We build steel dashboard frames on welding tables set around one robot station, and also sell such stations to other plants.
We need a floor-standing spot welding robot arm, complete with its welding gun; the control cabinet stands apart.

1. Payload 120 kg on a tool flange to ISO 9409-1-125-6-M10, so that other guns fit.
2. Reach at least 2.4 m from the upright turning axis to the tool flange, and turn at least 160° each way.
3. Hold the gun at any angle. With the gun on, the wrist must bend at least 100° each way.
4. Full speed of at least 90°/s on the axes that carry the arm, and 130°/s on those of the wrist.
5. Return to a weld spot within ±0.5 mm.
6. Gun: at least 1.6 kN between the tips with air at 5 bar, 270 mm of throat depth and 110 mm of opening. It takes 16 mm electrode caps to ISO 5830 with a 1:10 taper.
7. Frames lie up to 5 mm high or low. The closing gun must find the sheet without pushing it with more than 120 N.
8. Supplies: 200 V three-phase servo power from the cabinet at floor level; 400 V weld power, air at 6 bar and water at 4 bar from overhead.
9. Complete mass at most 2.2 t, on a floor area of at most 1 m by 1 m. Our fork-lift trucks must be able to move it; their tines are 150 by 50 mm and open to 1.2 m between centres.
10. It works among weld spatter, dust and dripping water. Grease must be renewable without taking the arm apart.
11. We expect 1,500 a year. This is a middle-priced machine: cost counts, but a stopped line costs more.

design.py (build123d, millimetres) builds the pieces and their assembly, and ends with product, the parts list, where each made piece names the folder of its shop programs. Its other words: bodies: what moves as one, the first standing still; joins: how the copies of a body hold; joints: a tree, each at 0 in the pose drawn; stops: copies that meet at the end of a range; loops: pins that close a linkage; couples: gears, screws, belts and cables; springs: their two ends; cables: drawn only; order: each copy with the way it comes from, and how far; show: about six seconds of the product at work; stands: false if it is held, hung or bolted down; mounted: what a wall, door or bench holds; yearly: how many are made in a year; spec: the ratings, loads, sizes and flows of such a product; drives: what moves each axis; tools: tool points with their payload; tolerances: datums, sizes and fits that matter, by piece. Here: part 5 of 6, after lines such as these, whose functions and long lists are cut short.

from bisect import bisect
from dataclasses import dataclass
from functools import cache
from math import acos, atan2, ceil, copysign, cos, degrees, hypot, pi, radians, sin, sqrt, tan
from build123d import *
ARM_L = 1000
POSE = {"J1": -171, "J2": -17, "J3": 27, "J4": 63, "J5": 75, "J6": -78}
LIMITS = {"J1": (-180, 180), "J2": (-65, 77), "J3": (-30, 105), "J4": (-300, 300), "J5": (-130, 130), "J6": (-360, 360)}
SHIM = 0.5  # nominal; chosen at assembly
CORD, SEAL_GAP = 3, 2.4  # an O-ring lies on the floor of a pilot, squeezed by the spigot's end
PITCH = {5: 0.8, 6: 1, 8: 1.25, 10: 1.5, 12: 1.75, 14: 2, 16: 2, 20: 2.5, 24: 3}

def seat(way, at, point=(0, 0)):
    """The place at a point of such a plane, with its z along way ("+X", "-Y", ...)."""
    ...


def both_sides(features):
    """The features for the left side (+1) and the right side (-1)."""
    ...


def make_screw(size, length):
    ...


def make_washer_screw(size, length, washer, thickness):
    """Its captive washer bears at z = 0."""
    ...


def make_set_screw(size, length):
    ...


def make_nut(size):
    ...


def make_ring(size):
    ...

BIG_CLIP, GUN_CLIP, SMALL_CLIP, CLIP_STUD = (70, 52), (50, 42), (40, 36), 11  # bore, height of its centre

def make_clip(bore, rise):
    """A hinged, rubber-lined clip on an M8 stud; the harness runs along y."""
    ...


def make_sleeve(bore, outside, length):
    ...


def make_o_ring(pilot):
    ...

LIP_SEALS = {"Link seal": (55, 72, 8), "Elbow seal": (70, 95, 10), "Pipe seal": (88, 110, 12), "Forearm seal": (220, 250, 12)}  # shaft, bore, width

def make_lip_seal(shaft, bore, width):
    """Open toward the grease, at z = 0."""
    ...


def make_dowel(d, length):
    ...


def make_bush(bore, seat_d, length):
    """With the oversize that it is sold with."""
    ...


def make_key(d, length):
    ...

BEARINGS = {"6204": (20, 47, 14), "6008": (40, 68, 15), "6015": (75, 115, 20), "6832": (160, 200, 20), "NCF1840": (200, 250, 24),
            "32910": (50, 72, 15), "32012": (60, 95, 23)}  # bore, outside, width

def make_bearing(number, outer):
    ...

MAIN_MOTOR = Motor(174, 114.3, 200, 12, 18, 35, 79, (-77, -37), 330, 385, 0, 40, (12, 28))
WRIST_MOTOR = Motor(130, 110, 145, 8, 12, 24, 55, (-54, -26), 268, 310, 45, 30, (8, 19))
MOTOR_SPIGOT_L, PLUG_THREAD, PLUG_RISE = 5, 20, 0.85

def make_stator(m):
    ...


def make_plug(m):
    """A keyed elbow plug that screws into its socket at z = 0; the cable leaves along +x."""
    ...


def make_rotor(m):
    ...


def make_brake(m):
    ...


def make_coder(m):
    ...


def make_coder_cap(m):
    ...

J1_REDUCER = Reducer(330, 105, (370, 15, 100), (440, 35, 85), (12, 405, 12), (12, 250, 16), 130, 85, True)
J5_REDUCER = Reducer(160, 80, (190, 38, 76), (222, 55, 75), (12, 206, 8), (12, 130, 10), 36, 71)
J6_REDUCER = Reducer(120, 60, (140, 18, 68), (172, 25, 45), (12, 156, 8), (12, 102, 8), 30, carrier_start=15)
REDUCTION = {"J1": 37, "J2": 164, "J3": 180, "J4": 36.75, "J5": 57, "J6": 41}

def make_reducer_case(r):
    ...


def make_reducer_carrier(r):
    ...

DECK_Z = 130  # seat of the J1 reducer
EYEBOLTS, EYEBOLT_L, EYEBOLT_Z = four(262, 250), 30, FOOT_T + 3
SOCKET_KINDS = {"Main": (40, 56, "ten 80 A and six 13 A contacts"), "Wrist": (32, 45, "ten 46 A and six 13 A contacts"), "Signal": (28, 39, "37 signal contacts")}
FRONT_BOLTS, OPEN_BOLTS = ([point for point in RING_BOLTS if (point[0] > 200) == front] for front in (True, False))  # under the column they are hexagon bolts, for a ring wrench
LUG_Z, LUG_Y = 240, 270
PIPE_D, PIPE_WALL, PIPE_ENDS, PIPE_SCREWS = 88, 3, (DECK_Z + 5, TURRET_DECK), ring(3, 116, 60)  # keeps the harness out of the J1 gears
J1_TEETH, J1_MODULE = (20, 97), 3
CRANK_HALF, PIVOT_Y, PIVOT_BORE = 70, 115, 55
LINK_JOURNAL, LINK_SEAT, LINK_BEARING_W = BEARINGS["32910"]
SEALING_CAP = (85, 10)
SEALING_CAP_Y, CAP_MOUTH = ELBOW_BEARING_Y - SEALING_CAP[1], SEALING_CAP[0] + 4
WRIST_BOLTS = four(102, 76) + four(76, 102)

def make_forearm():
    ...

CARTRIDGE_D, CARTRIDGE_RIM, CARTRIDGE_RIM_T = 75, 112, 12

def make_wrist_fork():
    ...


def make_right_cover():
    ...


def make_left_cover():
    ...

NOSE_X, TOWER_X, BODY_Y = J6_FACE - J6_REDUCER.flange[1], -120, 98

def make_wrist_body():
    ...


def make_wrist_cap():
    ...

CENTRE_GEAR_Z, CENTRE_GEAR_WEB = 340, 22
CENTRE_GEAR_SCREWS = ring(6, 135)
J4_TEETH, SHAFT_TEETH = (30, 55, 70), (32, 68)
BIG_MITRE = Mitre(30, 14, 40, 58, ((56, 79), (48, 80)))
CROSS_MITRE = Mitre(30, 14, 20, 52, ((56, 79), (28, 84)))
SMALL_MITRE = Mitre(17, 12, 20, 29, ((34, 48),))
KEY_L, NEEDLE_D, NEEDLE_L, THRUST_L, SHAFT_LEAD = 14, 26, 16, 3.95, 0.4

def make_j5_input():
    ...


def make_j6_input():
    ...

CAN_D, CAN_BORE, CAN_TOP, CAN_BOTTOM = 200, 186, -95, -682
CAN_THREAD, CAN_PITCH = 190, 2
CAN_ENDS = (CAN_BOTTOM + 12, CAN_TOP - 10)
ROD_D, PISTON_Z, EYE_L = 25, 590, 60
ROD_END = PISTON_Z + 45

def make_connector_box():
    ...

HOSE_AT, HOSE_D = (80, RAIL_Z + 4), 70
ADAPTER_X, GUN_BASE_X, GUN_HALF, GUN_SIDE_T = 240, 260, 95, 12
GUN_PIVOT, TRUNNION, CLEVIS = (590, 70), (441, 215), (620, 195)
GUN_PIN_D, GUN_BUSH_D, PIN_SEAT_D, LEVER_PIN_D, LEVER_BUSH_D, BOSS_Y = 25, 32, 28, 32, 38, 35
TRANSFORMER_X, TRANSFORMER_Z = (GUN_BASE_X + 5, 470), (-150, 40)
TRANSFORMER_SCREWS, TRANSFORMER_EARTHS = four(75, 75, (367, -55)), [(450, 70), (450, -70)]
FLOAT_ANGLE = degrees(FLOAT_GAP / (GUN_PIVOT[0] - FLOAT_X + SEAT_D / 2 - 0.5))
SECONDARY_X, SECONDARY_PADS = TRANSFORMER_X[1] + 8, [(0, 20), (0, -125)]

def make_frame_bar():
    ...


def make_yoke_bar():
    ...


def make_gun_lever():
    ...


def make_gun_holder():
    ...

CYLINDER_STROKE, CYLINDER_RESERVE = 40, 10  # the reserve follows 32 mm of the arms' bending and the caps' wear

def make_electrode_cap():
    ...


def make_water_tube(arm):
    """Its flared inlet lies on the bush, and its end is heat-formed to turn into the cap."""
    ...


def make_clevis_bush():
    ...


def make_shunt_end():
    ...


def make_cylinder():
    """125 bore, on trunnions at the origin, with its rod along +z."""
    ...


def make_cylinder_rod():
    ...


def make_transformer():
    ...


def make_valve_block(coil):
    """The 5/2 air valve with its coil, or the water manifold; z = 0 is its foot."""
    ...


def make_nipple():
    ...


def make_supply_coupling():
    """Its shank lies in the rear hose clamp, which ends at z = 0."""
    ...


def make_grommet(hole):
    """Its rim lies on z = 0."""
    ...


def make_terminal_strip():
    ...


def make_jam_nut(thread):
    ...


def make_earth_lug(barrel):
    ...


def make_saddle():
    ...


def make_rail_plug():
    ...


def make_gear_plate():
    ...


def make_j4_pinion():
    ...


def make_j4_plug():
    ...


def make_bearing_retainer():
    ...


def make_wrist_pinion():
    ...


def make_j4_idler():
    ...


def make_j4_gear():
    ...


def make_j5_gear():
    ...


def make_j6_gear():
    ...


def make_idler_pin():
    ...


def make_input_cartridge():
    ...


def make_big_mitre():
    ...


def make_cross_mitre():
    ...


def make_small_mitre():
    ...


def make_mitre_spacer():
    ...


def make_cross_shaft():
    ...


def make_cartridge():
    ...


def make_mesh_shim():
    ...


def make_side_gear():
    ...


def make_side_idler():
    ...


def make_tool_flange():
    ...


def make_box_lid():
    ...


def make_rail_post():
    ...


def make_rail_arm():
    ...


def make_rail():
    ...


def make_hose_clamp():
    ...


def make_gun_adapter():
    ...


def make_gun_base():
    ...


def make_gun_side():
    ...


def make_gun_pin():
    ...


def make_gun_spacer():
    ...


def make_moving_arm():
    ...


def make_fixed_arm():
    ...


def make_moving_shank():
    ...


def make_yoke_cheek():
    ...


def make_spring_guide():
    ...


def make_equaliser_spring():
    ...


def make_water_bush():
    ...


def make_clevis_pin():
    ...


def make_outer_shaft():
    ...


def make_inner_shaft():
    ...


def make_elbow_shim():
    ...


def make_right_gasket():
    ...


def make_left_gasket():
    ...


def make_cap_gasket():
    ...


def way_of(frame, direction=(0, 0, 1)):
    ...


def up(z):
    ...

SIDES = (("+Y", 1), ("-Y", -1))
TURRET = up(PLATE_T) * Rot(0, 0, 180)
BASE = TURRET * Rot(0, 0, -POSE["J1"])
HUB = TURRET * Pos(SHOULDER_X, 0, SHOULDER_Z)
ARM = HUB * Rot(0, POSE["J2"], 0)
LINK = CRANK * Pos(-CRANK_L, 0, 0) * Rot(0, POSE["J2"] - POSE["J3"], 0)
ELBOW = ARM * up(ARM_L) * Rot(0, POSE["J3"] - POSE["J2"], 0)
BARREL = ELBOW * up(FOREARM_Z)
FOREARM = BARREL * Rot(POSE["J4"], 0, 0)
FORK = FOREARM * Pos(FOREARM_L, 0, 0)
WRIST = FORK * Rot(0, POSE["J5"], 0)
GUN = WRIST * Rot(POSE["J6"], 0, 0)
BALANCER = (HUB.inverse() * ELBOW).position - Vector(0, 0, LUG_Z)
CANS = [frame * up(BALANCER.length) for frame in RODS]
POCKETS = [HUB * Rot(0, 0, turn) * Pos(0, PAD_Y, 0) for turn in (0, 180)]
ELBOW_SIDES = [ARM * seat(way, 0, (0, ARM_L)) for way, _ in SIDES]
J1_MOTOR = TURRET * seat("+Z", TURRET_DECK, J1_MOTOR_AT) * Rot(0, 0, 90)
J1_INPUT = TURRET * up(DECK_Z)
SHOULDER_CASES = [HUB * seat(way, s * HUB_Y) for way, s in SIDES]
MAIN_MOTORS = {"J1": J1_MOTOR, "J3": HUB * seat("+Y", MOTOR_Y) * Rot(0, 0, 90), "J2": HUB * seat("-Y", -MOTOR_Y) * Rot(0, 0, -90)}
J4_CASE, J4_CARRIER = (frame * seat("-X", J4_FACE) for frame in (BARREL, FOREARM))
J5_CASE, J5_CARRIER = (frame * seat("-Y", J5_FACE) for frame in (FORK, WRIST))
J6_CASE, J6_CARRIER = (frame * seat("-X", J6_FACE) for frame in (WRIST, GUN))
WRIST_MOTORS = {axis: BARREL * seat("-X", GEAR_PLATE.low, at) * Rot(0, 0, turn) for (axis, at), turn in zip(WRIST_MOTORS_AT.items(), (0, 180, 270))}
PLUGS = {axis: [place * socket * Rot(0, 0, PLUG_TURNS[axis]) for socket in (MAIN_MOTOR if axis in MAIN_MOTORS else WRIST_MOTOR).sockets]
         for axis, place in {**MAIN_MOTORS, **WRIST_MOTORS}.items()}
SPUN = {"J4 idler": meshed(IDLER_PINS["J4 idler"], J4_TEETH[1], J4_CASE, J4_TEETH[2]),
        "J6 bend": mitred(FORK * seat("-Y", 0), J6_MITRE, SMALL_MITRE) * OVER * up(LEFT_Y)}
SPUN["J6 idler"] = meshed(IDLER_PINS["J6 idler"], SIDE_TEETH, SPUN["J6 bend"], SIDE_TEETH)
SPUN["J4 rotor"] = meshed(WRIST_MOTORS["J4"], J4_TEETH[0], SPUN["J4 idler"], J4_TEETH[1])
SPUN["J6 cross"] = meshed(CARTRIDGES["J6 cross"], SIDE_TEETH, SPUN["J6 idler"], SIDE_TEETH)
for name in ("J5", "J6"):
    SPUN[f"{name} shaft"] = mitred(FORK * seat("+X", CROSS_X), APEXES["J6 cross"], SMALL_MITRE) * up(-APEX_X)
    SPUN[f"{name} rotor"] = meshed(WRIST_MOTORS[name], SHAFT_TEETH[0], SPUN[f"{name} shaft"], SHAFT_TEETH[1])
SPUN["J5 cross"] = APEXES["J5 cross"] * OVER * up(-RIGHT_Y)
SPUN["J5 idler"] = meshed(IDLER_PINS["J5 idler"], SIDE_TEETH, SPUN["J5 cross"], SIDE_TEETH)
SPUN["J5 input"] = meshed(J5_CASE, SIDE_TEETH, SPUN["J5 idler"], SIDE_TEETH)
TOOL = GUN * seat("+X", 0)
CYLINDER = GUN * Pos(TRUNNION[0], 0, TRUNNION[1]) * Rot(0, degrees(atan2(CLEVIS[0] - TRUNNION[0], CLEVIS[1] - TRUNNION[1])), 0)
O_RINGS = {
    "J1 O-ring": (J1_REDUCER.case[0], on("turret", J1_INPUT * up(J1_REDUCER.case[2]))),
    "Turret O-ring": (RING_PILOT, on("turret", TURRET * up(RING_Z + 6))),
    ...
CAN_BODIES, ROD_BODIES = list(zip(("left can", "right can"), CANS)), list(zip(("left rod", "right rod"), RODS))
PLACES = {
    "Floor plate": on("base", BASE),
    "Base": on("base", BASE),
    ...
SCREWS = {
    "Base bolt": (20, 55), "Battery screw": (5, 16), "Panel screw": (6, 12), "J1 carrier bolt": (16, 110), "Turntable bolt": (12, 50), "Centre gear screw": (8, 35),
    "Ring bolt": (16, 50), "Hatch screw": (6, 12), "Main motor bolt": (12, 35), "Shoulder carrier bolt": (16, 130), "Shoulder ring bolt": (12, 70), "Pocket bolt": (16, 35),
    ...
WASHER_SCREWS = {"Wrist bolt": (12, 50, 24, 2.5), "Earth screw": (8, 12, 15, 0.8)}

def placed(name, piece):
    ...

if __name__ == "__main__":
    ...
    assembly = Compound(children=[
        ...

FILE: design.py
        *placed("Gear case bolt", make_screw(*SCREWS["Gear case bolt"])),  # Gear case bolt
        *placed("Gear plate", make_gear_plate()),  # Gear plate
        *placed("Gear plate dowel", make_dowel(6, 24)),  # Gear plate dowel
        *placed("Gear plate screw", make_screw(*SCREWS["Gear plate screw"])),  # Gear plate screw
        *placed("Wrist motor stator", make_stator(WRIST_MOTOR)),  # Wrist motor stator
        *placed("Wrist motor brake", make_brake(WRIST_MOTOR)),  # Wrist motor brake
        *placed("Wrist motor coder", make_coder(WRIST_MOTOR)),  # Wrist motor coder
        *placed("Wrist motor cap", make_coder_cap(WRIST_MOTOR)),  # Wrist motor cap
        *placed("Wrist motor plug", make_plug(WRIST_MOTOR)),  # Wrist motor plug
        *placed("Wrist motor rotor", make_rotor(WRIST_MOTOR)),  # Wrist motor rotor
        *placed("Wrist motor bearing", make_sleeve(WRIST_MOTOR.shaft + 0.04, 0.76 * WRIST_MOTOR.square - 0.1, 14)),  # Wrist motor bearing
        *placed("Wrist motor bolt", make_screw(*SCREWS["Wrist motor bolt"])),  # Wrist motor bolt
        *placed("J4 pinion", make_j4_pinion()),  # J4 pinion
        *placed("J4 plug", make_j4_plug()),  # J4 plug
        *placed("J4 draw bolt", make_screw(*SCREWS["J4 draw bolt"])),  # J4 draw bolt
        *placed("Wrist pinion", make_wrist_pinion()),  # Wrist pinion
        *placed("J4 idler", make_j4_idler()),  # J4 idler
        *placed("J4 gear", make_j4_gear()),  # J4 gear
        *placed("J5 gear", make_j5_gear()),  # J5 gear
        *placed("J6 gear", make_j6_gear()),  # J6 gear
        *placed("Idler pin", make_idler_pin()),  # Idler pin
        *placed("Idler shim", make_sleeve(20.1, 28, 2)),  # Idler shim
        *placed("Outer shaft", make_outer_shaft()),  # Outer shaft
        *placed("Inner shaft", make_inner_shaft()),  # Inner shaft
        *placed("Needle bearing", make_bush(20.04, NEEDLE_D, NEEDLE_L)),  # Needle bearing
        *placed("Thrust bearing", make_sleeve(20.1, 35, THRUST_L)),  # Thrust bearing
        *placed("Small key", make_key(20, KEY_L)),  # Small key
        *placed("Forearm", make_forearm()),  # Forearm
        *placed("Bearing retainer", make_bearing_retainer()),  # Bearing retainer
        *placed("Retainer screw", make_screw(*SCREWS["Retainer screw"])),  # Retainer screw
        *placed("Forearm seal", make_lip_seal(*LIP_SEALS["Forearm seal"])),  # Forearm seal
        *placed("Wrist dowel", make_dowel(10, 24)),  # Wrist dowel
        *placed("Wrist bolt", make_washer_screw(*WASHER_SCREWS["Wrist bolt"])),  # Wrist bolt
        *placed("Wrist fork", make_wrist_fork()),  # Wrist fork
        *placed("Input cartridge", make_input_cartridge()),  # Input cartridge
        *placed("Input screw", make_screw(*SCREWS["Input screw"])),  # Input screw
        *placed("Big mitre", make_big_mitre()),  # Big mitre
        *placed("Cross mitre", make_cross_mitre()),  # Cross mitre
        *placed("Small mitre", make_small_mitre()),  # Small mitre
        *placed("Mitre spacer", make_mitre_spacer()),  # Mitre spacer
        *placed("Cross shaft", make_cross_shaft()),  # Cross shaft
        *placed("Cartridge", make_cartridge()),  # Cartridge
        *placed("Mesh shim", make_mesh_shim()),  # Mesh shim
        *placed("Cartridge screw", make_screw(*SCREWS["Cartridge screw"])),  # Cartridge screw
        *placed("Side gear", make_side_gear()),  # Side gear
        *placed("Side idler", make_side_idler()),  # Side idler
        *placed("J5 reducer case", make_reducer_case(J5_REDUCER)),  # J5 reducer case
        *placed("J5 reducer carrier", make_reducer_carrier(J5_REDUCER)),  # J5 reducer carrier
        *placed("J5 reducer input", make_j5_input()),  # J5 reducer input
        *placed("J5 case bolt", make_screw(*SCREWS["J5 case bolt"])),  # J5 case bolt
        *placed("J5 carrier bolt", make_screw(*SCREWS["J5 carrier bolt"])),  # J5 carrier bolt
        *placed("Right cover", make_right_cover()),  # Right cover
        *placed("Left cover", make_left_cover()),  # Left cover
        *placed("Right cover screw", make_screw(*SCREWS["Right cover screw"])),  # Right cover screw
        *placed("Left cover screw", make_screw(*SCREWS["Left cover screw"])),  # Left cover screw
        *placed("Wrist body", make_wrist_body()),  # Wrist body
        *placed("Wrist cap", make_wrist_cap()),  # Wrist cap
        *placed("Wrist cap screw", make_screw(*SCREWS["Wrist cap screw"])),  # Wrist cap screw
        *placed("J6 reducer case", make_reducer_case(J6_REDUCER)),  # J6 reducer case
        *placed("J6 reducer carrier", make_reducer_carrier(J6_REDUCER)),  # J6 reducer carrier
        *placed("J6 reducer input", make_j6_input()),  # J6 reducer input
        *placed("J6 reducer bearing", make_sleeve(20.1, 42, 14)),  # J6 reducer bearing
        *placed("J6 case bolt", make_screw(*SCREWS["J6 case bolt"])),  # J6 case bolt
        *placed("Tool flange", make_tool_flange()),  # Tool flange
        *placed("Flange screw", make_screw(*SCREWS["Flange screw"])),  # Flange screw
        *placed("Bearing 6832 inner", make_bearing("6832", outer=False)),  # Bearing 6832 inner
        *placed("Bearing 6832 outer", make_bearing("6832", outer=True)),  # Bearing 6832 outer
        *placed("Bearing 32012 inner", make_bearing("32012", outer=False)),  # Bearing 32012 inner
        *placed("Bearing 32012 outer", make_bearing("32012", outer=True)),  # Bearing 32012 outer
        *placed("Bearing 32910 inner", make_bearing("32910", outer=False)),  # Bearing 32910 inner
        *placed("Bearing 32910 outer", make_bearing("32910", outer=True)),  # Bearing 32910 outer
        *placed("Bearing NCF1840 inner", make_bearing("NCF1840", outer=False)),  # Bearing NCF1840 inner
        *placed("Bearing NCF1840 outer", make_bearing("NCF1840", outer=True)),  # Bearing NCF1840 outer
        *placed("Bearing 6008 inner", make_bearing("6008", outer=False)),  # Bearing 6008 inner
        *placed("Bearing 6008 outer", make_bearing("6008", outer=True)),  # Bearing 6008 outer
        *placed("Bearing 6015 inner", make_bearing("6015", outer=False)),  # Bearing 6015 inner
        *placed("Bearing 6015 outer", make_bearing("6015", outer=True)),  # Bearing 6015 outer
        *placed("Bearing 6204 inner", make_bearing("6204", outer=False)),  # Bearing 6204 inner
        *placed("Bearing 6204 outer", make_bearing("6204", outer=True)),  # Bearing 6204 outer
        *placed("J1 O-ring", make_o_ring(O_RINGS["J1 O-ring"][0])),  # J1 O-ring
        *placed("Turret O-ring", make_o_ring(O_RINGS["Turret O-ring"][0])),  # Turret O-ring
        *placed("Shoulder O-ring", make_o_ring(O_RINGS["Shoulder O-ring"][0])),  # Shoulder O-ring
        *placed("Main motor O-ring", make_o_ring(O_RINGS["Main motor O-ring"][0])),  # Main motor O-ring
        *placed("J4 O-ring", make_o_ring(O_RINGS["J4 O-ring"][0])),  # J4 O-ring
        *placed("Wrist motor O-ring", make_o_ring(O_RINGS["Wrist motor O-ring"][0])),  # Wrist motor O-ring
        *placed("Wrist O-ring", make_o_ring(O_RINGS["Wrist O-ring"][0])),  # Wrist O-ring
        *placed("J6 O-ring", make_o_ring(O_RINGS["J6 O-ring"][0])),  # J6 O-ring
        *placed("Link seal", make_lip_seal(*LIP_SEALS["Link seal"])),  # Link seal
        *placed("Elbow seal", make_lip_seal(*LIP_SEALS["Elbow seal"])),  # Elbow seal
        *placed("Connector box", make_connector_box()),  # Connector box
        *placed("Terminal strip", make_terminal_strip()),  # Terminal strip
        *placed("Box screw", make_screw(*SCREWS["Box screw"])),  # Box screw
        *placed("Box grommet", make_grommet(18)),  # Box grommet
        *placed("Box lid", make_box_lid()),  # Box lid
        *placed("Lid screw", make_screw(*SCREWS["Lid screw"])),  # Lid screw
        *placed("Rail post", make_rail_post()),  # Rail post
        *placed("Rail arm", make_rail_arm()),  # Rail arm
        *placed("Rail", make_rail()),  # Rail
        *placed("Hose clamp", make_hose_clamp()),  # Hose clamp
        *placed("Rail set screw", make_set_screw(8, 16)),  # Rail set screw
        *placed("Rail screw", make_screw(*SCREWS["Rail screw"])),  # Rail screw
        *placed("Supply coupling", make_supply_coupling()),  # Supply coupling
        *placed("Coupling nut", make_jam_nut(HOSE_D)),  # Coupling nut
        *placed("Gun adapter", make_gun_adapter()),  # Gun adapter
        *placed("Tool dowel", make_dowel(10, 24)),  # Tool dowel
        *placed("Tool bolt", make_screw(*SCREWS["Tool bolt"])),  # Tool bolt
        *placed("Gun base", make_gun_base()),  # Gun base
        *placed("Gun bolt", make_screw(*SCREWS["Gun bolt"])),  # Gun bolt
        *placed("Gun side", make_gun_side()),  # Gun side
        *placed("Gun screw", make_screw(*SCREWS["Gun screw"])),  # Gun screw
        *placed("Transformer", make_transformer()),  # Transformer
        *placed("Gun pin", make_gun_pin()),  # Gun pin
        *placed("Gun nut", make_nut(20)),  # Gun nut
        *placed("Gun spacer", make_gun_spacer()),  # Gun spacer
        *placed("Gun washer", make_sleeve(21, 37, 3)),  # Gun washer
        *placed("Gun bush", make_bush(GUN_PIN_D, GUN_BUSH_D, GUN_SIDE_T)),  # Gun bush
        *placed("Gun clip", make_clip(*GUN_CLIP)),  # Gun clip
        *placed("Yoke cheek", make_yoke_cheek()),  # Yoke cheek
        *placed("Holder dowel", make_dowel(8, 24)),  # Holder dowel
        *placed("Holder bolt", make_screw(*SCREWS["Holder bolt"])),  # Holder bolt
        *placed("Holder nut", make_nut(16)),  # Holder nut
        *placed("Frame bar", make_frame_bar()),  # Frame bar
        *placed("Yoke bar", make_yoke_bar()),  # Yoke bar
        *placed("Bar screw", make_screw(*SCREWS["Bar screw"])),  # Bar screw
        *placed("Spring guide", make_spring_guide()),  # Spring guide
        *placed("Equaliser spring", make_equaliser_spring()),  # Equaliser spring
        *placed("Spring bolt", make_screw(*SCREWS["Spring bolt"])),  # Spring bolt
        *placed("Gun lever", make_gun_lever()),  # Gun lever
        *placed("Lever bush", make_bush(LEVER_PIN_D, LEVER_BUSH_D, 2 * BOSS_Y)),  # Lever bush
        *placed("Clevis pin", make_clevis_pin()),  # Clevis pin
        *placed("Gun holder", make_gun_holder()),  # Gun holder
        *placed("Moving arm", make_moving_arm()),  # Moving arm
        *placed("Fixed arm", make_fixed_arm()),  # Fixed arm
        *placed("Clamp screw", make_screw(*SCREWS["Clamp screw"])),  # Clamp screw
        *placed("Arm plug", make_set_screw(16, 12)),  # Arm plug
        *placed("Water nipple", make_nipple()),  # Water nipple
        *placed("Moving shank", make_moving_shank()),  # Moving shank
        *placed("Nose plug", make_set_screw(14, 10)),  # Nose plug
        *placed("Electrode cap", make_electrode_cap()),  # Electrode cap
        *placed("Air cylinder", make_cylinder()),  # Air cylinder
        *placed("Air cylinder rod", make_cylinder_rod()),  # Air cylinder rod
        *placed("Water manifold", make_valve_block(coil=False)),  # Water manifold
        *placed("Air valve", make_valve_block(coil=True)),  # Air valve
        *placed("Valve screw", make_screw(*SCREWS["Valve screw"])),  # Valve screw
        *placed("Battery nut", make_nut(5)),  # Battery nut
        *placed("Earth lug", make_earth_lug(7)),  # Earth lug
        *placed("Gun earth lug", make_earth_lug(11)),  # Gun earth lug
        *placed("Large clip", make_clip(*BIG_CLIP)),  # Large clip
        *placed("Small clip", make_clip(*SMALL_CLIP)),  # Small clip
        *placed("Saddle", make_saddle()),  # Saddle
        *placed("Pipe seal", make_lip_seal(*LIP_SEALS["Pipe seal"])),  # Pipe seal
        *placed("Pinion screw", make_set_screw(6, 8)),  # Pinion screw
        *placed("Pin shim", make_sleeve(40, LINK_JOURNAL, SHIM)),  # Pin shim
        *placed("Cap shim", make_sleeve(PIVOT_BORE + 0.1, 68, SHIM)),  # Cap shim
        *placed("Elbow shim", make_elbow_shim()),  # Elbow shim
        *placed("Steady bush", make_sleeve(20.1, 24.9, 20)),  # Steady bush
        *placed("Small ring", make_ring(20)),  # Small ring
        *placed("Large ring", make_ring(40)),  # Large ring
        *placed("J4 ring", make_ring(60)),  # J4 ring
        *placed("Bore ring", make_ring(47)),  # Bore ring
        *placed("Wrist shim", make_sleeve(CARTRIDGE_D + 0.1, 95, 3.5)),  # Wrist shim
        *placed("Right gasket", make_right_gasket()),  # Right gasket
        *placed("Left gasket", make_left_gasket()),  # Left gasket
        *placed("Cap gasket", make_cap_gasket()),  # Cap gasket
        *placed("Rail plug", make_rail_plug()),  # Rail plug
        *placed("Clevis bush", make_clevis_bush()),  # Clevis bush
        *placed("Shunt end", make_shunt_end()),  # Shunt end
        *placed("Rear plug", make_set_screw(20, 20)),  # Rear plug
        *placed("Water bush", make_water_bush()),  # Water bush
        *placed("Moving water tube", make_water_tube("moving")),  # Moving water tube
        *placed("Fixed water tube", make_water_tube("fixed")),  # Fixed water tube
        *placed("Earth screw", make_washer_screw(*WASHER_SCREWS["Earth screw"])),  # Earth screw
        *placed("Saddle screw", make_screw(*SCREWS["Saddle screw"])),  # Saddle screw
        *placed("Idler screw", make_screw(*SCREWS["Idler screw"])),  # Idler screw
        *placed("Shunt screw", make_screw(*SCREWS["Shunt screw"])),  # Shunt screw
    ])


# ---------------------------------------------------------------- the product

YELLOW, BLACK, GREY, RED = "#e3c70a paint", "#1d1d20 paint", "#4b4d58 paint", "#c8283c plastic"
DARK, BRIGHT = "blackened steel", "steel"
# Made pieces by material and finish
MADE = {
    ("ductile iron", YELLOW): ["Turntable", "Turret", "Motor plate", "Lower arm", "Crank", "Link"],
    ("ductile iron", GREY): ["Base"],
    ("cast steel", YELLOW): ["Left weight", "Right weight"],
    ("cast iron", "cast iron"): ["Piston"],
    ("aluminium A356", YELLOW): ["Elbow housing", "Gear case", "Forearm", "Wrist fork", "Right cover", "Left cover", "Connector box"],
    ("aluminium A356", BLACK): ["Wrist body", "Wrist cap"],
    ("aluminium 6061-T6", YELLOW): ["Gear plate", "Bearing retainer"],
    ("aluminium 6061-T6", "aluminium"): ["Input cartridge", "Rail post", "Rail arm", "Hose clamp", "Gun base"],
    ("aluminium 6061-T6", "#38383c paint"): ["Gun adapter", "Gun side"],
    ("mild steel S235", "#8b9188 paint"): ["Floor plate", "Connector panel"],
    ("mild steel S235", GREY): ["Pocket tube", "Pocket plate", "Pocket shelf", "Pocket rib"],
    ("mild steel S235", DARK): ["Frame bar", "Yoke bar"],
    ("structural steel S355", "#38383c paint"): ["Yoke cheek"],
    ("mild steel S235", YELLOW): ["Hatch", "Duct cover", "Box lid"],
    ("structural steel S355", YELLOW): ["Can", "Can head", "Can lug", "Gland", "Rod eye"],
    ("alloy steel 42CrMo4", DARK): ["Link pin", "Link sleeve", "Elbow shaft", "Lug pin", "Gun pin"],
    ("alloy steel 42CrMo4", "chrome"): ["Balancer rod"],
    ("steel C45", DARK): ["End washer", "Tool flange", "Clevis pin", "Spring guide"],
    ("steel C45", BRIGHT): ["Idler pin", "Mitre spacer", "Cross shaft", "Cartridge", "Pipe flange", "J1 plug", "J4 plug"],
    ("hardened shaft steel", BRIGHT): ["Outer shaft", "Inner shaft", "Cable pipe"],
    ("case-hardening steel 16MnCr5", BRIGHT): ["Centre gear", "J1 pinion", "J4 pinion", "Wrist pinion", "J4 idler", "J4 gear", "J5 gear", "J6 gear", "Side gear", "Side idler"],
    ("spring steel", DARK): ["Balancer spring", "Equaliser spring"],
    ("stainless steel 304", "stainless steel"): ["Rail", "Elbow shim", "Mesh shim"],
    ("rubber NBR", "black rubber"): ["Right gasket", "Left gasket", "Cap gasket"],
    ("brass C360", "brass"): ["Water bush"],
    ("phenolic laminate", "#4a3526 plastic"): ["Gun spacer"],
    ("brass CC754S", "#77776f paint"): ["Gun lever", "Gun holder"],
    ("copper", "copper"): ["Moving arm", "Fixed arm", "Moving shank"],
}


def unit(name, finish, grams, **more):
    return {"bought": name, "finish": finish, "grams": grams, **more}


def threads(way, at, points, d, depth, male=False, pitch=None):
    ends = [(seat(way, at, point), seat(way, at, point) * up(-depth)) for point in points]
    return [{"male": male, "d": d, "pitch": pitch or PITCH[d], "from": list(a.position), "to": list(b.position)} for a, b in ends]


def reducer(axis, name, *grams):
    return {f"{axis} reducer {part}": unit(name, YELLOW if part == "case" and axis == "J4" else BRIGHT, g, material="steel")
            for part, g in zip(("case", "carrier", "input", "bearing"), grams)}


def servo(size, name, *grams):
    parts = {"stator": BLACK, "rotor": BRIGHT, "brake": DARK, "coder": "#2c6b3c plastic", "cap": RED, "bearing": BRIGHT}
    return {f"{size} motor {part}": unit(name, finish, g) for (part, finish), g in zip(parts.items(), grams)}


CENTRE = [(0, 0)]
BEARING_KINDS = {"3": "tapered roller", "6": "sealed ball", "N": "full-complement cylindrical roller"}
PIECES = {
    **{name: {"folder": name.lower().replace(" ", "_"), "material": material, "finish": finish} for (material, finish), names in MADE.items() for name in names},
    **{name: {"bought": f"ISO4762 M{size}x{length}", "finish": DARK} for name, (size, length) in SCREWS.items()},
    **{f"Bearing {number} {name}": {"bought": f"{BEARING_KINDS[number[0]]} bearing {number}, {bore} x {outside} x {width}", "finish": BRIGHT, "material": "steel"}
       for number, (bore, outside, width) in BEARINGS.items() for name in ("inner", "outer")},
    **servo("Main", "AC servo motor 4.6 kW 200 V, 22 N m up to 2000 rpm, top speed 3000 rpm, with spring-applied brake and absolute encoder", 19000, 8500, 3500, 500, 250),
    **servo("Wrist", "AC servo motor 2.3 kW 200 V, 11 N m up to 2000 rpm, top speed 3000 rpm, with spring-applied brake and absolute encoder", 7000, 3200, 1400, 400, 150, 200),
    **reducer("J1", "hollow cycloidal reducer RV-320C class, 37:1, 3136 N m", 34000, 38000, 7500),
    **reducer("Shoulder", "cycloidal reducer RV-320E class, 3136 N m", 14000, 29000, 2300),  # one body, sold with either ratio
    **reducer("J4", "hollow cycloidal reducer RV-100C class, 36.75:1, 980 N m", 8000, 9700, 1800),
    **reducer("J5", "cycloidal reducer RV-80E class, 57:1, 784 N m", 3700, 8700, 700),

    **reducer("J6", "cycloidal reducer RV-42N class, 41:1, 412 N m", 2800, 3300, 600, 100),
    **{f"{size} motor plug": unit(f"keyed elbow plug with screw coupling, {amps} A", "#4d4a38 paint", grams, threads=threads("+Z", 0, CENTRE, PLUG_THREAD, 9, True, 1))
       for size, amps, grams in (("Main", 80, 150), ("Wrist", 35, 90))},
    **{name: {"bought": f"O-ring {pilot - 2 * CORD:.0f} x {CORD}, NBR 70", "material": "rubber NBR", "finish": "black rubber"} for name, (pilot, _) in O_RINGS.items()},
    **{name: {"bought": "lip seal DIN 3760 {} x {} x {}".format(*sizes), "material": "rubber NBR", "finish": "black rubber"} for name, sizes in LIP_SEALS.items()},
    "Eyebolt": unit("eyebolt DIN 580 M20", "zinc steel", 450, threads=threads("+Z", 0, CENTRE, 20, EYEBOLT_L, True)),
    **{f"{kind} {part}": unit(f"keyed round panel socket MIL-DTL-5015 size {size}, {contacts}, with jam nut and cable clamp", "aluminium", round(share * size * size), threads=thread)
       for kind, (size, d, contacts) in SOCKET_KINDS.items()
       for part, share, thread in (("socket", 0.18, threads("+Z", 0, CENTRE, d, 22, True, 1.5)), ("socket nut", 0.015, threads("+Z", 7, CENTRE, d, 7, pitch=1.5)))},
    **{name: unit("dress-pack bulkhead coupling with jam nut: weld socket 2 + PE, 630 V 150 A, two water couplers, one air coupler", "black plastic", grams, threads=thread)
       for name, grams, thread in (("Supply coupling", 1100, threads("+Z", 0, CENTRE, HOSE_D, 34, True, 2)), ("Coupling nut", 15, threads("+Z", 7, CENTRE, HOSE_D, 7, pitch=2)))},
    **{f"{name} mitre": {"bought": f"hardened and ground mitre gear, module {gear.module}, {gear.teeth} teeth, keyed bore {gear.bore}, DIN 3965 quality 6", "material": "steel", "finish": BRIGHT}
       for name, gear in (("Big", BIG_MITRE), ("Cross", CROSS_MITRE), ("Small", SMALL_MITRE))},
    **{name: unit(f"cap screw M{size}x{length} with captive {kind} washer, DIN 6900", finish, grams, threads=threads("+Z", 0, CENTRE, size, length - thickness, True))
       for (name, (size, length, _, thickness)), (kind, finish, grams) in zip(WASHER_SCREWS.items(), (("hardened", DARK, 65), ("serrated", "zinc steel", 12)))},
    "Front ring bolt": {"bought": "ISO4017 M16x50", "finish": DARK},
    "Drain plug": {"bought": "ISO4026 M16x16", "finish": DARK},
    "Grease nipple": unit("grease nipple DIN 71412 A M8", "zinc steel", 4, threads=threads("+Z", 0, CENTRE, 8, 5.5, True)),
    "Sealing cap": {"bought": "rubber-covered end cap seal VK {} x {}".format(*SEALING_CAP), "material": "rubber NBR", "finish": "black rubber"},
    "Battery case": unit("battery case with four D cells, 6 V, screwed cap and 1 A fuse", "black plastic", 700),
    "Battery nut": {"bought": "ISO7040 M5"},
    "Earth lug": unit("tinned ring lug DIN 46234 8-10", "zinc steel", 4),
    "Gun earth lug": unit("tinned ring lug DIN 46234 8-25", "zinc steel", 9),
    **{name: unit(f"hinged rubber-lined cable clamp {bore} with M8 stud", "zinc steel", 2 * bore, threads=threads("+Z", 0, CENTRE, 8, CLIP_STUD, True))
       for name, (bore, _) in (("Large clip", BIG_CLIP), ("Gun clip", GUN_CLIP), ("Small clip", SMALL_CLIP))},
    "Saddle": unit("rubber-lined cable clamp, saddle 70 x 29", "zinc steel", 55),
    **{name: unit(f"retaining clip, {kind}", DARK, grams, material="spring steel", flexible=True) for name, kind, grams in (
        ("Small ring", "spiral ring 20 x 0.8", 1), ("Large ring", "spiral ring 40 x 0.9", 2.6), ("J4 ring", "circlip DIN 471 60", 13), ("Bore ring", "circlip DIN 472 47", 6))},
    "Rail plug": unit("ribbed tube plug 35 x 5", "black plastic", 7),
    **{f"{name} grommet": {"bought": f"cable grommet for a hole of {hole} mm", "material": "rubber NBR", "finish": "black rubber"} for name, hole in (("Pipe", PIPE_D - 2 * PIPE_WALL), ("Box", 18))},
    "Terminal strip": unit("terminal strip, 8 ways, 24 V 5 A", "#8a8d90 plastic", 30),
    **{name: unit(f"rubber buffer 48 x {height} with M10 stud", "black rubber", 50 + 2 * height, threads=threads("+Z", 0, CENTRE, 10, 13, True)) for name, height in (("Buffer", 30), ("Arm buffer", 15))},
    "Grease plug": {"bought": "ISO4026 M10x8", "finish": DARK},
    "Rail set screw": {"bought": "ISO4026 M8x16", "finish": DARK},
    "Pinion screw": {"bought": "ISO4026 M6x8", "finish": DARK},
    "Arm plug": unit("brass screw plug M16", "brass", 17, threads=threads("+Z", 0, CENTRE, 16, 12, True)),
    "Nose plug": unit("brass screw plug M14", "brass", 11, threads=threads("+Z", 0, CENTRE, 14, 10, True)),
    "Rear plug": unit("brass screw plug M20", "brass", 45, threads=threads("+Z", 0, CENTRE, 20, 20, True)),
    "Piston nut": {"bought": "ISO7040 M20"},
    "Gun nut": {"bought": "ISO7040 M20"},
    "Gun washer": {"bought": "ISO7089 M20"},
    "Holder nut": {"bought": "ISO7040 M16"},
    "Gear plate dowel": {"bought": "ISO2338 6x24"},
    "Tool dowel": {"bought": "ISO2338 10x24"},
    **{f"{name} dowel": {"bought": f"ISO2338 {size}"} for name, size in (("Base", "16x40"), ("Ring", "12x30"), ("Wrist", "10x24"), ("Holder", "8x24"))},
    "Clevis bush": unit("insulating flanged bush 20 x 23 x 11.5", "#4a3526 plastic", 2),
    "Shunt end": unit("pressed end of a laminated copper shunt 48 x 12", "copper", 195),
    **{f"{name} water tube": unit("flared PTFE cooling tube 6 x 4 for electrode shanks", "white plastic", 14, material="PTFE", flexible=True) for name in ("Moving", "Fixed")},
    "Steady bush": unit("oiled sintered bronze bush 20 x 25 x 20", "bronze", 24),
    "Pin shim": unit("shim ring DIN 988 40 x 50 x 0.5", BRIGHT, 3),
    "Cap shim": unit("shim ring DIN 988 55 x 68 x 0.5", BRIGHT, 5),
    "Wrist shim": unit("shim ring DIN 988 75 x 95 x 3.5", BRIGHT, 72),  # chosen to suit the cast cheek
    "Rod bush": unit("sintered bronze bush 25 x 32 x 30", "bronze", 65),
    "Eye bush": unit("sintered bronze bush 30 x 36 x 30", "bronze", 65),
    "Gun bush": unit("sintered bronze bush 25 x 32 x 12", "bronze", 26),
    "Lever bush": unit("insulating fibre-wound bush 32 x 38 x 70", "#4a3526 plastic", 47),
    "Idler shim": unit("shim ring DIN 988 20 x 28 x 2", BRIGHT, 5),
    "Needle bearing": unit("drawn cup needle bearing HK2016", BRIGHT, 16),
    "Thrust bearing": unit("needle thrust bearing AXK2035 with two washers", BRIGHT, 14),
    "Small key": unit("parallel key DIN 6885 A 6 x 6 x 14", BRIGHT, 4),
    "Transformer": unit("water-cooled weld transformer 54 kVA, 400 V to 7 V, with thermostat and two bare earth terminals", "#55585a paint", 28000,
                        threads=both_sides(lambda way, s: threads(way, s * GUN_HALF, TRANSFORMER_SCREWS, 10, 18)) + threads("+X", SECONDARY_X, SECONDARY_PADS, 10, 16)
                        + threads("-Z", TRANSFORMER_Z[0], TRANSFORMER_EARTHS, 8, 13)),
    "Air cylinder": unit("air cylinder 125 x 50 with trunnions and rod eye, 6 bar", "#7d7e80 paint", 9500, material="steel"),
    "Air cylinder rod": unit("air cylinder 125 x 50 with trunnions and rod eye, 6 bar", "chrome", 2300),
    "Air valve": unit("5/2 solenoid air valve 24 V 4 W", "aluminium", 700),
    "Water manifold": unit("cooling water manifold with flow switch 24 V", "#2f6f72 paint", 800),
    "Water nipple": unit("brass hose nipple M10", "brass", 20, threads=threads("+Z", 0, CENTRE, 10, 10, True)),
    "Electrode cap": unit("male electrode cap ISO 5830, 16 mm", "copper", 30, material="copper"),
}
for size, motor in (("Main", MAIN_MOTOR), ("Wrist", WRIST_MOTOR)):
    PIECES[f"{size} motor stator"]["threads"] = [{"male": False, "d": PLUG_THREAD, "pitch": 1, "from": list(socket.position), "to": list((socket * up(-11)).position)} for socket in motor.sockets]
    PIECES[f"{size} motor rotor"]["threads"] = threads("-Z", -motor.shaft_l, CENTRE, *motor.centre)
PIECES["J1 reducer case"]["threads"] = threads("+Z", J1_REDUCER.flange[2], J1_REDUCER.case_holes(), 12, 50)
PIECES["J1 reducer input"]["threads"] = threads("+Z", CENTRE_GEAR_Z - DECK_Z, CENTRE_GEAR_SCREWS, 8, 16)
PIECES["J6 reducer carrier"]["threads"] = threads("-Z", 0, J6_REDUCER.carrier_holes(), 8, 20)
PIECES["Can"]["threads"] = threads("+Z", CAN_ENDS[1], CENTRE, CAN_THREAD, 18, pitch=CAN_PITCH)
PIECES["Can head"]["threads"] = threads("+Z", CAN_ENDS[1] - 4, CENTRE, CAN_THREAD, 14, True, CAN_PITCH)
PIECES["Rod eye"]["threads"] = threads("+Z", EYE_L, CENTRE, 20, 29)
PIECES["Balancer rod"]["threads"] = threads("+Z", EYE_L - 5, CENTRE, 20, 20, True) + threads("+Z", ROD_END, CENTRE, 20, 30, True)

BODIES = {"base": []}
for name, places in PLACES.items():
    for number, (body, _) in enumerate(places, 1):
        BODIES.setdefault(body, []).append(f"{name}-{number}")


def hinge(name, carrier, body, frame, axis=(0, 0, 1), **more):
    return {"name": name, "type": "hinge", "on": carrier, "moves": body, "at": list(frame.position), "axis": list(way_of(frame, axis)), **more}


def main_axis(name, carrier, body, frame, axis, **more):
    return hinge(name, carrier, body, frame, axis, range=[limit - POSE[name] for limit in LIMITS[name]], **more)


X, Y, Z = (1, 0, 0), (0, 1, 0), (0, 0, 1)
BACK, RIGHT, DOWN = (-1, 0, 0), (0, -1, 0), (0, 0, -1)
JOINTS = [
    main_axis("J1", "base", "turret", J1_INPUT * up(30), Z),
    # The controller keeps J3 - J2 between -72 and 70 degrees, so that the parallelogram never folds flat
    main_axis("J2", "turret", "arm", HUB, Y, after={"J3": 5 - POSE["J3"]}),
    main_axis("J3", "turret", "crank", HUB, Y, after={"J2": 38 - POSE["J2"]}),
    hinge("elbow", "arm", "elbow", ELBOW, Y),
    hinge("link", "crank", "link", LINK, Y),
    main_axis("J4", "elbow", "forearm", BARREL, X),
    main_axis("J5", "forearm", "wrist", FORK, Y),
    main_axis("J6", "wrist", "gun", GUN * Pos(NOSE_X, 0, 0), X),
    *(hinge(body, "arm", body, can, Y) for body, can in CAN_BODIES),
    *(hinge(body, can_body, body, can * up(CAN_BOTTOM), DOWN, type="slide", range=[ARM_L - LUG_Z - BALANCER.length, 205]) for (body, _), (can_body, can) in zip(ROD_BODIES, CAN_BODIES)),
    hinge("J1 input", "turret", "J1 input", J1_INPUT * up(30)),
    hinge("J1 rotor", "turret", "J1 rotor", J1_MOTOR),
    hinge("J2 rotor", "turret", "J2 rotor", MAIN_MOTORS["J2"], DOWN),
    hinge("J3 rotor", "turret", "J3 rotor", MAIN_MOTORS["J3"]),
    hinge("J4 input", "elbow", "J4 input", J4_CASE * up(30), DOWN),
    hinge("J4 idler", "elbow", "J4 idler", SPUN["J4 idler"] * up(9), DOWN),
    hinge("J4 rotor", "elbow", "J4 rotor", SPUN["J4 rotor"], DOWN),
    hinge("J5 input", "forearm", "J5 input", J5_CASE * up(30), DOWN),
    *(hinge(body, "forearm", body, SPUN[body], DOWN) for body in ("J5 idler", "J5 cross")),
    *(hinge(body, "forearm", body, SPUN[body]) for body in ("J5 shaft", "J6 bend", "J6 idler", "J6 cross", "J6 shaft")),
    *(joint for axis in ("J5", "J6") for joint in (hinge(f"{axis} cage", "elbow", f"{axis} cage", WRIST_MOTORS[axis] * up(37), DOWN),
                                                   hinge(f"{axis} rotor", f"{axis} cage", f"{axis} rotor", WRIST_MOTORS[axis] * up(37), DOWN))),
    hinge("J6 input cage", "wrist", "J6 input cage", J6_CASE * up(111), DOWN),
    hinge("J6 input", "J6 input cage", "J6 input", J6_CASE * up(111), DOWN),
    hinge("equaliser", "gun", "yoke", GUN * seat("+Y", 0, GUN_PIVOT), range=[-FLOAT_ANGLE, FLOAT_ANGLE]),
    hinge("jaw", "yoke", "jaw", GUN * seat("+Y", 0, GUN_PIVOT)),
    hinge("cylinder", "yoke", "cylinder", CYLINDER, Y),
    hinge("squeeze", "cylinder", "cylinder rod", CYLINDER, type="slide", range=[-CYLINDER_STROKE, 0]),
]


def couple(follows, drive, ratio, *between, **more):
    return {"follows": follows, "drive": drive, "ratio": ratio, "between": list(between), **more}


REAR_RATIO = -SHAFT_TEETH[1] / SHAFT_TEETH[0]
COUPLES = [
    couple("J1 input", "J1", -REDUCTION["J1"], "J1 reducer input-1", "J1 reducer carrier-1", unit=True),
    couple("J1 rotor", "J1 input", -J1_TEETH[1] / J1_TEETH[0], "J1 pinion-1", "Centre gear-1"),
    couple("J2 rotor", "J2", REDUCTION["J2"], "Shoulder reducer input-2", "Shoulder reducer carrier-2", unit=True),
    couple("J3 rotor", "J3", REDUCTION["J3"], "Shoulder reducer input-1", "Shoulder reducer carrier-1", unit=True),
    *(couple(f"{axis} input", axis, REDUCTION[axis], f"{axis} reducer input-1", f"{axis} reducer carrier-1", unit=True) for axis in ("J4", "J5", "J6")),
    couple("J4 idler", "J4 input", -J4_TEETH[2] / J4_TEETH[1], "J4 idler-1", "J4 gear-1"),
    couple("J4 rotor", "J4 idler", -J4_TEETH[1] / J4_TEETH[0], "J4 pinion-1", "J4 idler-1"),
    couple("J5 idler", "J5 input", -1, "Side idler-1", "Side gear-4"),
    couple("J5 cross", "J5 idler", -1, "Side gear-1", "Side idler-1"),
    couple("J5 shaft", "J5 cross", -1, "Big mitre-1", "Cross mitre-1"),
    couple("J5 rotor", "J5 shaft", REAR_RATIO, "Wrist pinion-1", "J5 gear-1"),
    couple("J5 cage", "J4", REAR_RATIO, "Wrist pinion-1", "J5 gear-1"),
    couple("J6 bend", "J6 input", -1, "Small mitre-3", "Small mitre-4"),
    couple("J6 input cage", "J5", 1, "Small mitre-4", "Small mitre-3"),
    couple("J6 idler", "J6 bend", -1, "Side idler-2", "Side gear-3"),
    couple("J6 cross", "J6 idler", -1, "Side gear-2", "Side idler-2"),
    couple("J6 shaft", "J6 cross", 1, "Small mitre-1", "Small mitre-2"),
    couple("J6 rotor", "J6 shaft", REAR_RATIO, "Wrist pinion-2", "J6 gear-1"),
    couple("J6 cage", "J4", REAR_RATIO, "Wrist pinion-2", "J6 gear-1"),
]


def drive(axis, size, number, rated, peak, speed, **more):
    return {"joint": axis, "by": [f"{size} motor stator-{number}", f"{size} motor rotor-{number}"], "rated": rated, "peak": peak, "speed": speed, "brake": True, **more}


# Rated and peak torque are the motor's (peak: three times rated), through the gearing at 80%, or the reducer's if that is less; the cylinder's are at 5 and 6 bar
# Rated torque holds up to two thirds of each speed, and the motor's rated power from there on
DRIVES = [
    drive("J1", "Main", 1, 3130, 7840, 100), drive("J2", "Main", 3, 2880, 7840, 109), drive("J3", "Main", 2, 3130, 7840, 100),
    drive("J4", "Wrist", 1, 750, 2200, 210), drive("J5", "Wrist", 2, 780, 1960, 148, **{"with": "J4"}), drive("J6", "Wrist", 3, 410, 1030, 206, **{"with": "J4"}),
    {"joint": "squeeze", "by": ["Air cylinder-1", "Air cylinder rod-1"], "rated": 6100, "peak": 7300, "speed": 200},
]


def each(name, *numbers):
    """The copies of a piece: all, or those with these numbers."""
    return [f"{name}-{k}" for k in numbers or range(1, len(PLACES[name]) + 1)]


def share(name, k, parts):
    """The k-th of so many equal sets of a piece's copies."""
    size = len(PLACES[name]) // parts
    return each(name)[(k - 1) * size:k * size]


def bearing(number, *ks):
    return each(f"Bearing {number} inner", *ks) + each(f"Bearing {number} outer", *ks)


def whole(name, k=1):
    """All parts of one motor or reducer."""
    return [f"{name} {part}-{k}" for part in ("stator", "rotor", "brake", "coder", "cap", "case", "carrier", "input", "bearing") if f"{name} {part}" in PLACES]


# Shaft and housing of each bearing; None where that ring is a sliding fit
BEARING_SEATS = {
    "6832": [("Lower arm-1", None)],
    "32012": [(shaft, "Elbow housing-1") for shaft in each("Elbow shaft")],
    "32910": [(f"Link pin-{k}", "Link-1") for k in (1, 1, 2, 2)],
    "NCF1840": [("Forearm-1", "Elbow housing-1")],
    "6008": [(None, housing) for housing in ("Forearm-1", "Input cartridge-1", "Input cartridge-1")],
    "6015": [(None, "Wrist body-1")],
    "6204": [*((f"Cross shaft-{k}", f"Cartridge-{k}") for k in (1, 1, 2, 2, 3, 3)), *((None, gear) for gear in ("J4 idler-1", *each("Side idler")))],
}
PRESSED = [
    *(pair for number, seats in BEARING_SEATS.items() for k, mates in enumerate(seats, 1) for pair in zip(bearing(number, k), mates) if pair[1]),
    ("J4 gear-1", "J4 reducer input-1"), ("Side gear-4", "J5 reducer input-1"), ("Small mitre-4", "J6 reducer input-1"),
    *((copy, "Outer shaft-1") for copy in ("J5 gear-1", "Big mitre-1", *each("Needle bearing"))),
    *((copy, "Inner shaft-1") for copy in ("J6 gear-1", "Small mitre-1")),
    *zip(each("Side gear", 1, 2, 3), each("Cross shaft")), *zip(("Cross mitre-1", *each("Small mitre", 2, 3)), each("Cross shaft")),
    *((seal, "Link-1") for seal in each("Link seal")), *((seal, "Elbow housing-1") for seal in each("Elbow seal")),
    ("Pipe seal-1", "Centre gear-1"), *((plug, "Rail-1") for plug in each("Rail plug")),
    *((grommet, "Cable pipe-1") for grommet in each("Pipe grommet")), *((grommet, "Connector box-1") for grommet in each("Box grommet")),
    *zip(each("Rod bush"), each("Gland")), *zip(each("Eye bush"), each("Can lug") + each("Rod eye")),
    *((dowel, "Gear case-1") for dowel in each("Gear plate dowel")), *zip(each("Tool dowel"), ("Tool flange-1", "Gun adapter-1")),
    *((dowel, "Floor plate-1") for dowel in each("Base dowel")), ("Ring dowel-1", "Turntable-1"), ("Wrist dowel-1", "Forearm-1"), *((dowel, "Gun holder-1") for dowel in each("Holder dowel")),
    ("J1 pinion-1", "Main motor rotor-1"), ("J4 pinion-1", "Wrist motor rotor-1"), ("Pipe flange-1", "Cable pipe-1"),
    *((cap, "Elbow housing-1") for cap in each("Sealing cap")), ("Forearm seal-1", "Bearing retainer-1"),
    *zip(each("Gun bush"), each("Gun side") + each("Yoke cheek")), *(("Gun pin-1", cheek) for cheek in each("Yoke cheek")),
    ("Lever bush-1", "Gun lever-1"), *((bush, "Air cylinder rod-1") for bush in each("Clevis bush")),
    *zip(each("Water bush"), ("Moving arm-1", "Fixed arm-1")), *zip(("Moving water tube-1", "Fixed water tube-1"), each("Water bush")),
    # The weld force seats the shank on its shoulder, and the caps in their tapers
    ("Moving shank-1", "Moving arm-1"), *zip(each("Electrode cap"), ("Moving shank-1", "Fixed arm-1")),
]
BONDED = [("Steady bush-1", "Outer shaft-1")]  # oil-tolerant retaining compound
CLIPPED = [(clip, "Clevis pin-1") for clip in each("Small ring", 11, 12)]  # they cling to the floors of their grooves
CLAMPED = [("Gun lever-1", "Moving arm-1"), ("Gun holder-1", "Fixed arm-1")]
# MAG fillet welds
WELDED = [pair for k in (1, 2) for pair in (
    (f"Gland-{k}", f"Can-{k}"), (f"Can lug-{k}", f"Can head-{k}"), (f"Pocket shelf-{k}", f"Pocket plate-{k}"), (f"Pocket tube-{k}", f"Pocket shelf-{k}"),
    *((rib, f"Pocket {mate}-{k}") for rib in share("Pocket rib", k, 2) for mate in ("plate", "tube")))]


def put(copies, frame=None, direction=Z, travel=200):
    copies = [copies] if isinstance(copies, str) else copies
    return {"put": copies} if frame is None else {"put": copies, "from": list(way_of(frame, direction)), "travel": travel}


def led(copies, frame, *moves):
    return {**put(copies), "path": [list(way_of(frame, move)) for move in moves]}


def along_axis(name, *numbers, travel=60):
    """A step for each copy, which comes in along its own z."""
    return [put(f"{name}-{k}", PLACES[name][k - 1][1], Z, travel) for k in numbers]


def group(name, *steps):
    return {"group": name, "steps": list(steps)}


def motor_steps(size, k, place, pinion=None, *moves):
    name, axis = f"{size} motor", list(MAIN_MOTORS if size == "Main" else WRIST_MOTORS)[k - 1]
    fitted = [put(whole(name, k), place, Z, 300)]
    if pinion:
        retained = [put(f"{axis} {part}-1", place, DOWN) for part in ("plug", "draw bolt")] if k == 1 else along_axis("Pinion screw", k - 1)
        fitted = [group(f"{axis} motor", put(whole(name, k)), put(pinion, place, DOWN), *retained), led(f"@{axis} motor", place, *moves)]
    return [put(f"{name} O-ring-{k}", place, Z, 420), *fitted, put(share(f"{name} bolt", k, 3), place, Z, 420),
            *(led(copy, plug, (0, 0, 11), (100, 100, 141) if axis == "J4" else (0, 0, 100)) for copy, plug in zip(share(f"{name} plug", k, 3), PLUGS[axis]))]


def idler_steps(k, gear, place):
    return [put(f"Idler shim-{k}", place), group(f"idler {k}", put(gear), put(bearing("6204", 6 + k), place)), put(f"@idler {k}", place), put(f"Idler pin-{k}", place),
            put(f"Idler screw-{k}", place)]


def cartridge_steps(k, body, mitre):
    place = SPUN[body]
    return [group(f"cross shaft {k}", put(f"Cross shaft-{k}"), put(bearing("6204", 2 * k - 1), place, DOWN), put(bearing("6204", 2 * k), place)),
            group(f"cartridge {k}", put(f"Cartridge-{k}"), put(f"@cross shaft {k}", place), put(f"Bore ring-{k}", place), *([put(f"Mitre spacer-{k - 1}", place, DOWN)] if mitre else []),
                  put(f"Small key-{2 * k + 1}", place, X, 80), led(f"Small key-{2 * k + 2}", place, (6, 0, 0), (0, 0, 60)),
                  *([put(mitre, place, DOWN), put(f"Small ring-{2 * k + 1}", place, DOWN)] if mitre else [])),
            put(f"Mesh shim-{k}", place), put(f"@cartridge {k}", place), put(share("Cartridge screw", k, 3), place), put(f"Side gear-{k}", place), put(f"Small ring-{2 * k + 2}", place)]


def shoulder_steps(k):
    place = SHOULDER_CASES[k - 1]
    return [put(whole("Shoulder reducer", k), place, Z, 300), put(share("Shoulder carrier bolt", k, 2), place, Z, 300), put(f"Shoulder O-ring-{k}", place),
            put(f"Motor plate-{k}", place), put(share("Shoulder ring bolt", k, 2) + each("Grease plug", 2 * k - 1, 2 * k), place), *motor_steps("Main", k + 1, place)]


def balancer_steps(k):
    can, side = CANS[k - 1], ELBOW_SIDES[k - 1]
    return [group(f"piston {k}", put(f"Balancer rod-{k}"), put(f"Piston-{k}", can), put(f"Piston nut-{k}", can)),
            group(f"head {k}", put(f"Can head-{k}"), put(f"Can lug-{k}", can), put(f"Eye bush-{k}", side)),
            group(f"eye {k}", put(f"Rod eye-{k}"), put(f"Eye bush-{k + 2}", side)),
            group(f"balancer {k}", put(f"Can-{k}"), put(f"Gland-{k}", can, DOWN), put(f"Rod bush-{k}", can, DOWN), put(f"Balancer spring-{k}", can, Z, 600),
                  put(f"@piston {k}", can, Z, 700), put(f"@eye {k}", can, DOWN), put(f"@head {k}", can)),  # a press holds the rod out by its eye while the head goes on
            put(f"Lug pin-{k}", side), put(f"@balancer {k}", side, Z, 450), put(each("End washer", k, k + 2), side), put([f"End screw-{k}", f"Lug screw-{k}"], side)]


def pocket_steps(k):
    place = POCKETS[k - 1]
    return [group(f"pocket {k}", put(f"Pocket plate-{k}"), put(f"Pocket shelf-{k}", place, Y), put(share("Pocket rib", k, 2), place), put(f"Pocket tube-{k}", place, Y)),
            put(f"@pocket {k}", place, Y, 400), led(share("Pocket bolt", k, 2)[::2], place, (0, 40, 0), (200, 0, 0)), led(share("Pocket bolt", k, 2)[1::2], place, (0, 40, 0), (-200, 0, 0))]


ORDER = [
    group("base", put("Base-1"), *along_axis("Large clip", 1, travel=150), put("Earth lug-1", BASE, BACK), put("Earth screw-1", BASE, BACK), put("Drain plug-1", BASE, X)),
    put("Floor plate-1"), put(each("Base dowel"), BASE), put("@base", BASE), put(each("Base bolt") + each("Eyebolt"), BASE, Z, 300),
    group("panel", put("Connector panel-1"), put(["Battery case-1", *(f"{kind} socket-1" for kind in SOCKET_KINDS)], BASE, BACK), put(each("Battery screw"), BASE, BACK),
          put(each("Battery nut") + [f"{kind} socket nut-1" for kind in SOCKET_KINDS], BASE, X)),
    put("@panel", BASE, BACK), put(each("Panel screw"), BASE, BACK),
    put(whole("J1 reducer"), BASE), put(each("J1 carrier bolt"), BASE, Z, 300), put("J1 O-ring-1", BASE), put("Turntable-1", BASE), put(each("Turntable bolt"), BASE),
    put("Centre gear-1", BASE), put(each("Centre gear screw"), BASE), put("Pipe seal-1", BASE), put(["Turret O-ring-1", "Ring dowel-1"], BASE),
    group("pipe", put("Cable pipe-1"), put("Pipe flange-1", BASE), put("Pipe grommet-1", BASE, DOWN), put("Pipe grommet-2", BASE)),
    group("turret", put("Turret-1"), put("@pipe", BASE, DOWN), put(each("Pipe screw"), BASE, DOWN, 350)), put("@turret", BASE, Z, 300),
    *(led(bolt, TURRET, (0, 0, 52), (*point, 0)) for bolt, point in zip(each("Ring bolt") + each("Front ring bolt"), OPEN_BOLTS + FRONT_BOLTS)),
    *motor_steps("Main", 1, J1_MOTOR, "J1 pinion-1", (0, 0, 134), (0, 400, 0)), put("Buffer-1", TURRET),
    *along_axis("Large clip", 2, travel=350), *along_axis("Small clip", 3, travel=350), *along_axis("Grease plug", 10, 11),
    group("shoulder", put("Lower arm-1"), *along_axis("Small clip", 1, 2, travel=250), put(each("Arm buffer"), ARM, BACK),
          put(bearing("6832"), ARM, Y, 300), put("Crank-1", ARM, Y, 400)), put("@shoulder", HUB, Z, 600),
    *shoulder_steps(1), *shoulder_steps(2),
    group("elbow", put("Elbow housing-1"), put(bearing("32012", 1), ELBOW, Y), put(bearing("32012", 2), ELBOW, RIGHT), put(bearing("NCF1840"), ELBOW, X),
          put("Elbow seal-1", ELBOW, Y), put("Elbow seal-2", ELBOW, RIGHT), put("Saddle-1", ELBOW), put(each("Saddle screw"), ELBOW),
          put("Bearing retainer-1", ELBOW, X), put([*each("Retainer screw"), "Forearm seal-1", "Grease nipple-5"], ELBOW, X)),
    put("@elbow", ARM, Z, 300),
    *(step for k, side in enumerate(ELBOW_SIDES, 1) for step in (put(f"Elbow shim-{k}", side), put(f"Elbow shaft-{k}", side), put(share("Elbow screw", k, 2), side))),
    *(led(cap, ELBOW, (0, -s * SEALING_CAP_Y, 0), (0, 0, -250)) for cap, (_, s) in zip(each("Sealing cap"), SIDES)),
    *(led(copy, place, (0, 0, 10), (0, -60, 0)) for copy, (_, place) in zip(each("Grease nipple", 1, 2), PLACES["Grease nipple"])),
    group("forearm", put("Forearm-1"), put(bearing("6008", 1), ELBOW, BACK)), put("@forearm", ELBOW, X, 300),
    put(whole("J4 reducer"), J4_CASE), put(each("J4 carrier bolt"), J4_CASE), put("J4 O-ring-1", J4_CASE),
    led("Gear case-1", ELBOW, (-110, 0, 0), (0, 0, 450)), put(each("Gear case bolt"), J4_CASE),
    put("J4 gear-1", J4_CASE), put("J4 ring-1", J4_CASE), *along_axis("Grease plug", 12, 13), *idler_steps(1, "J4 idler-1", J4_CASE),
    group("outer shaft", put("Outer shaft-1"), put("Steady bush-1", FORK, X, 650), put("Needle bearing-1", FORK, BACK), put(["Needle bearing-2", "Large ring-3"], FORK, X)),
    group("shafts", put("Input cartridge-1"), put(bearing("6008", 2), FORK, BACK), put(bearing("6008", 3), FORK, X), put("@outer shaft", FORK, BACK),
          put("Small key-10", SPUN["J5 shaft"], X), put("Big mitre-1", FORK, X), put("Large ring-4", FORK, X), put("Inner shaft-1", FORK, BACK, 1300),
          put("Thrust bearing-2", FORK, X), led("Small key-2", SPUN["J6 shaft"], (8, 0, 0), (0, 0, 60)), put("Small mitre-1", FORK, X), put("Small ring-2", FORK, X)),
    group("J6 drive", put(whole("J6 reducer")), put("Small mitre-4", WRIST, BACK), put("Small ring-10", WRIST, BACK)),
    group("wrist body", put("Wrist body-1"), put(bearing("6015"), WRIST, Y), put("J6 O-ring-1", WRIST, X), put("@J6 drive", WRIST, X), put(each("J6 case bolt"), WRIST, X),
          put("Cap gasket-1", WRIST, BACK), put("Wrist cap-1", WRIST, BACK), put(each("Wrist cap screw"), WRIST, BACK), *along_axis("Grease plug", 14, 15)),
    group("wrist", put("Wrist fork-1"), *cartridge_steps(1, "J5 cross", None), *(led(copy, FORK, (0, 62, 0), (-320, 0, 0)) for copy in ("Cross mitre-1", "Small ring-3")),
          *cartridge_steps(2, "J6 cross", "Small mitre-2"), put("@shafts", FORK, BACK, 250), put(each("Input screw"), FORK, BACK),
          put("@wrist body", FORK, X, 350), put(whole("J5 reducer"), J5_CASE), put(each("J5 case bolt") + each("J5 carrier bolt"), J5_CASE),
          put("Side gear-4", J5_CASE), put("Small ring-9", J5_CASE), put("Wrist shim-1", FORK), *cartridge_steps(3, "J6 bend", "Small mitre-3"),
          *idler_steps(2, "Side idler-1", SPUN["J5 idler"]), *idler_steps(3, "Side idler-2", SPUN["J6 idler"]),
          put("Right gasket-1", FORK, RIGHT), put("Right cover-1", FORK, RIGHT), put(each("Right cover screw") + each("Grease plug", 5, 6, 7), FORK, RIGHT),
          put("Left gasket-1", FORK, Y), put("Left cover-1", FORK, Y), put(each("Left cover screw") + each("Grease plug", 8, 9), FORK, Y),
          put("Tool flange-1", TOOL), put(each("Flange screw"), TOOL)),
    put(["Wrist O-ring-1", "Wrist dowel-1"], ELBOW, X), put("@wrist", ELBOW, X, 1100), *(led(bolt, FOREARM, (-50, 0, 0), (0, *point)) for bolt, point in zip(each("Wrist bolt"), WRIST_BOLTS)),
    put("Large ring-2", J4_CASE), led("Small key-9", SPUN["J5 shaft"], (10, 0, 0), (0, 0, -100)), *(put(copy, J4_CASE) for copy in ("J5 gear-1", "Large ring-1", "Thrust bearing-1")),
    led("Small key-1", SPUN["J6 shaft"], (10, 0, 0), (0, 0, -100)), put("J6 gear-1", J4_CASE), put("Small ring-1", J4_CASE),
    put(each("Gear plate dowel"), J4_CASE), led("Gear plate-1", ELBOW, (-40, 0, 0), (0, 0, 450)), put(each("Gear plate screw"), J4_CASE),
    *(step for k, (place, pinion) in enumerate(zip(WRIST_MOTORS.values(), ("J4 pinion-1", *each("Wrist pinion"))), 1) for step in motor_steps("Wrist", k, place, pinion, (0, 0, 540))),
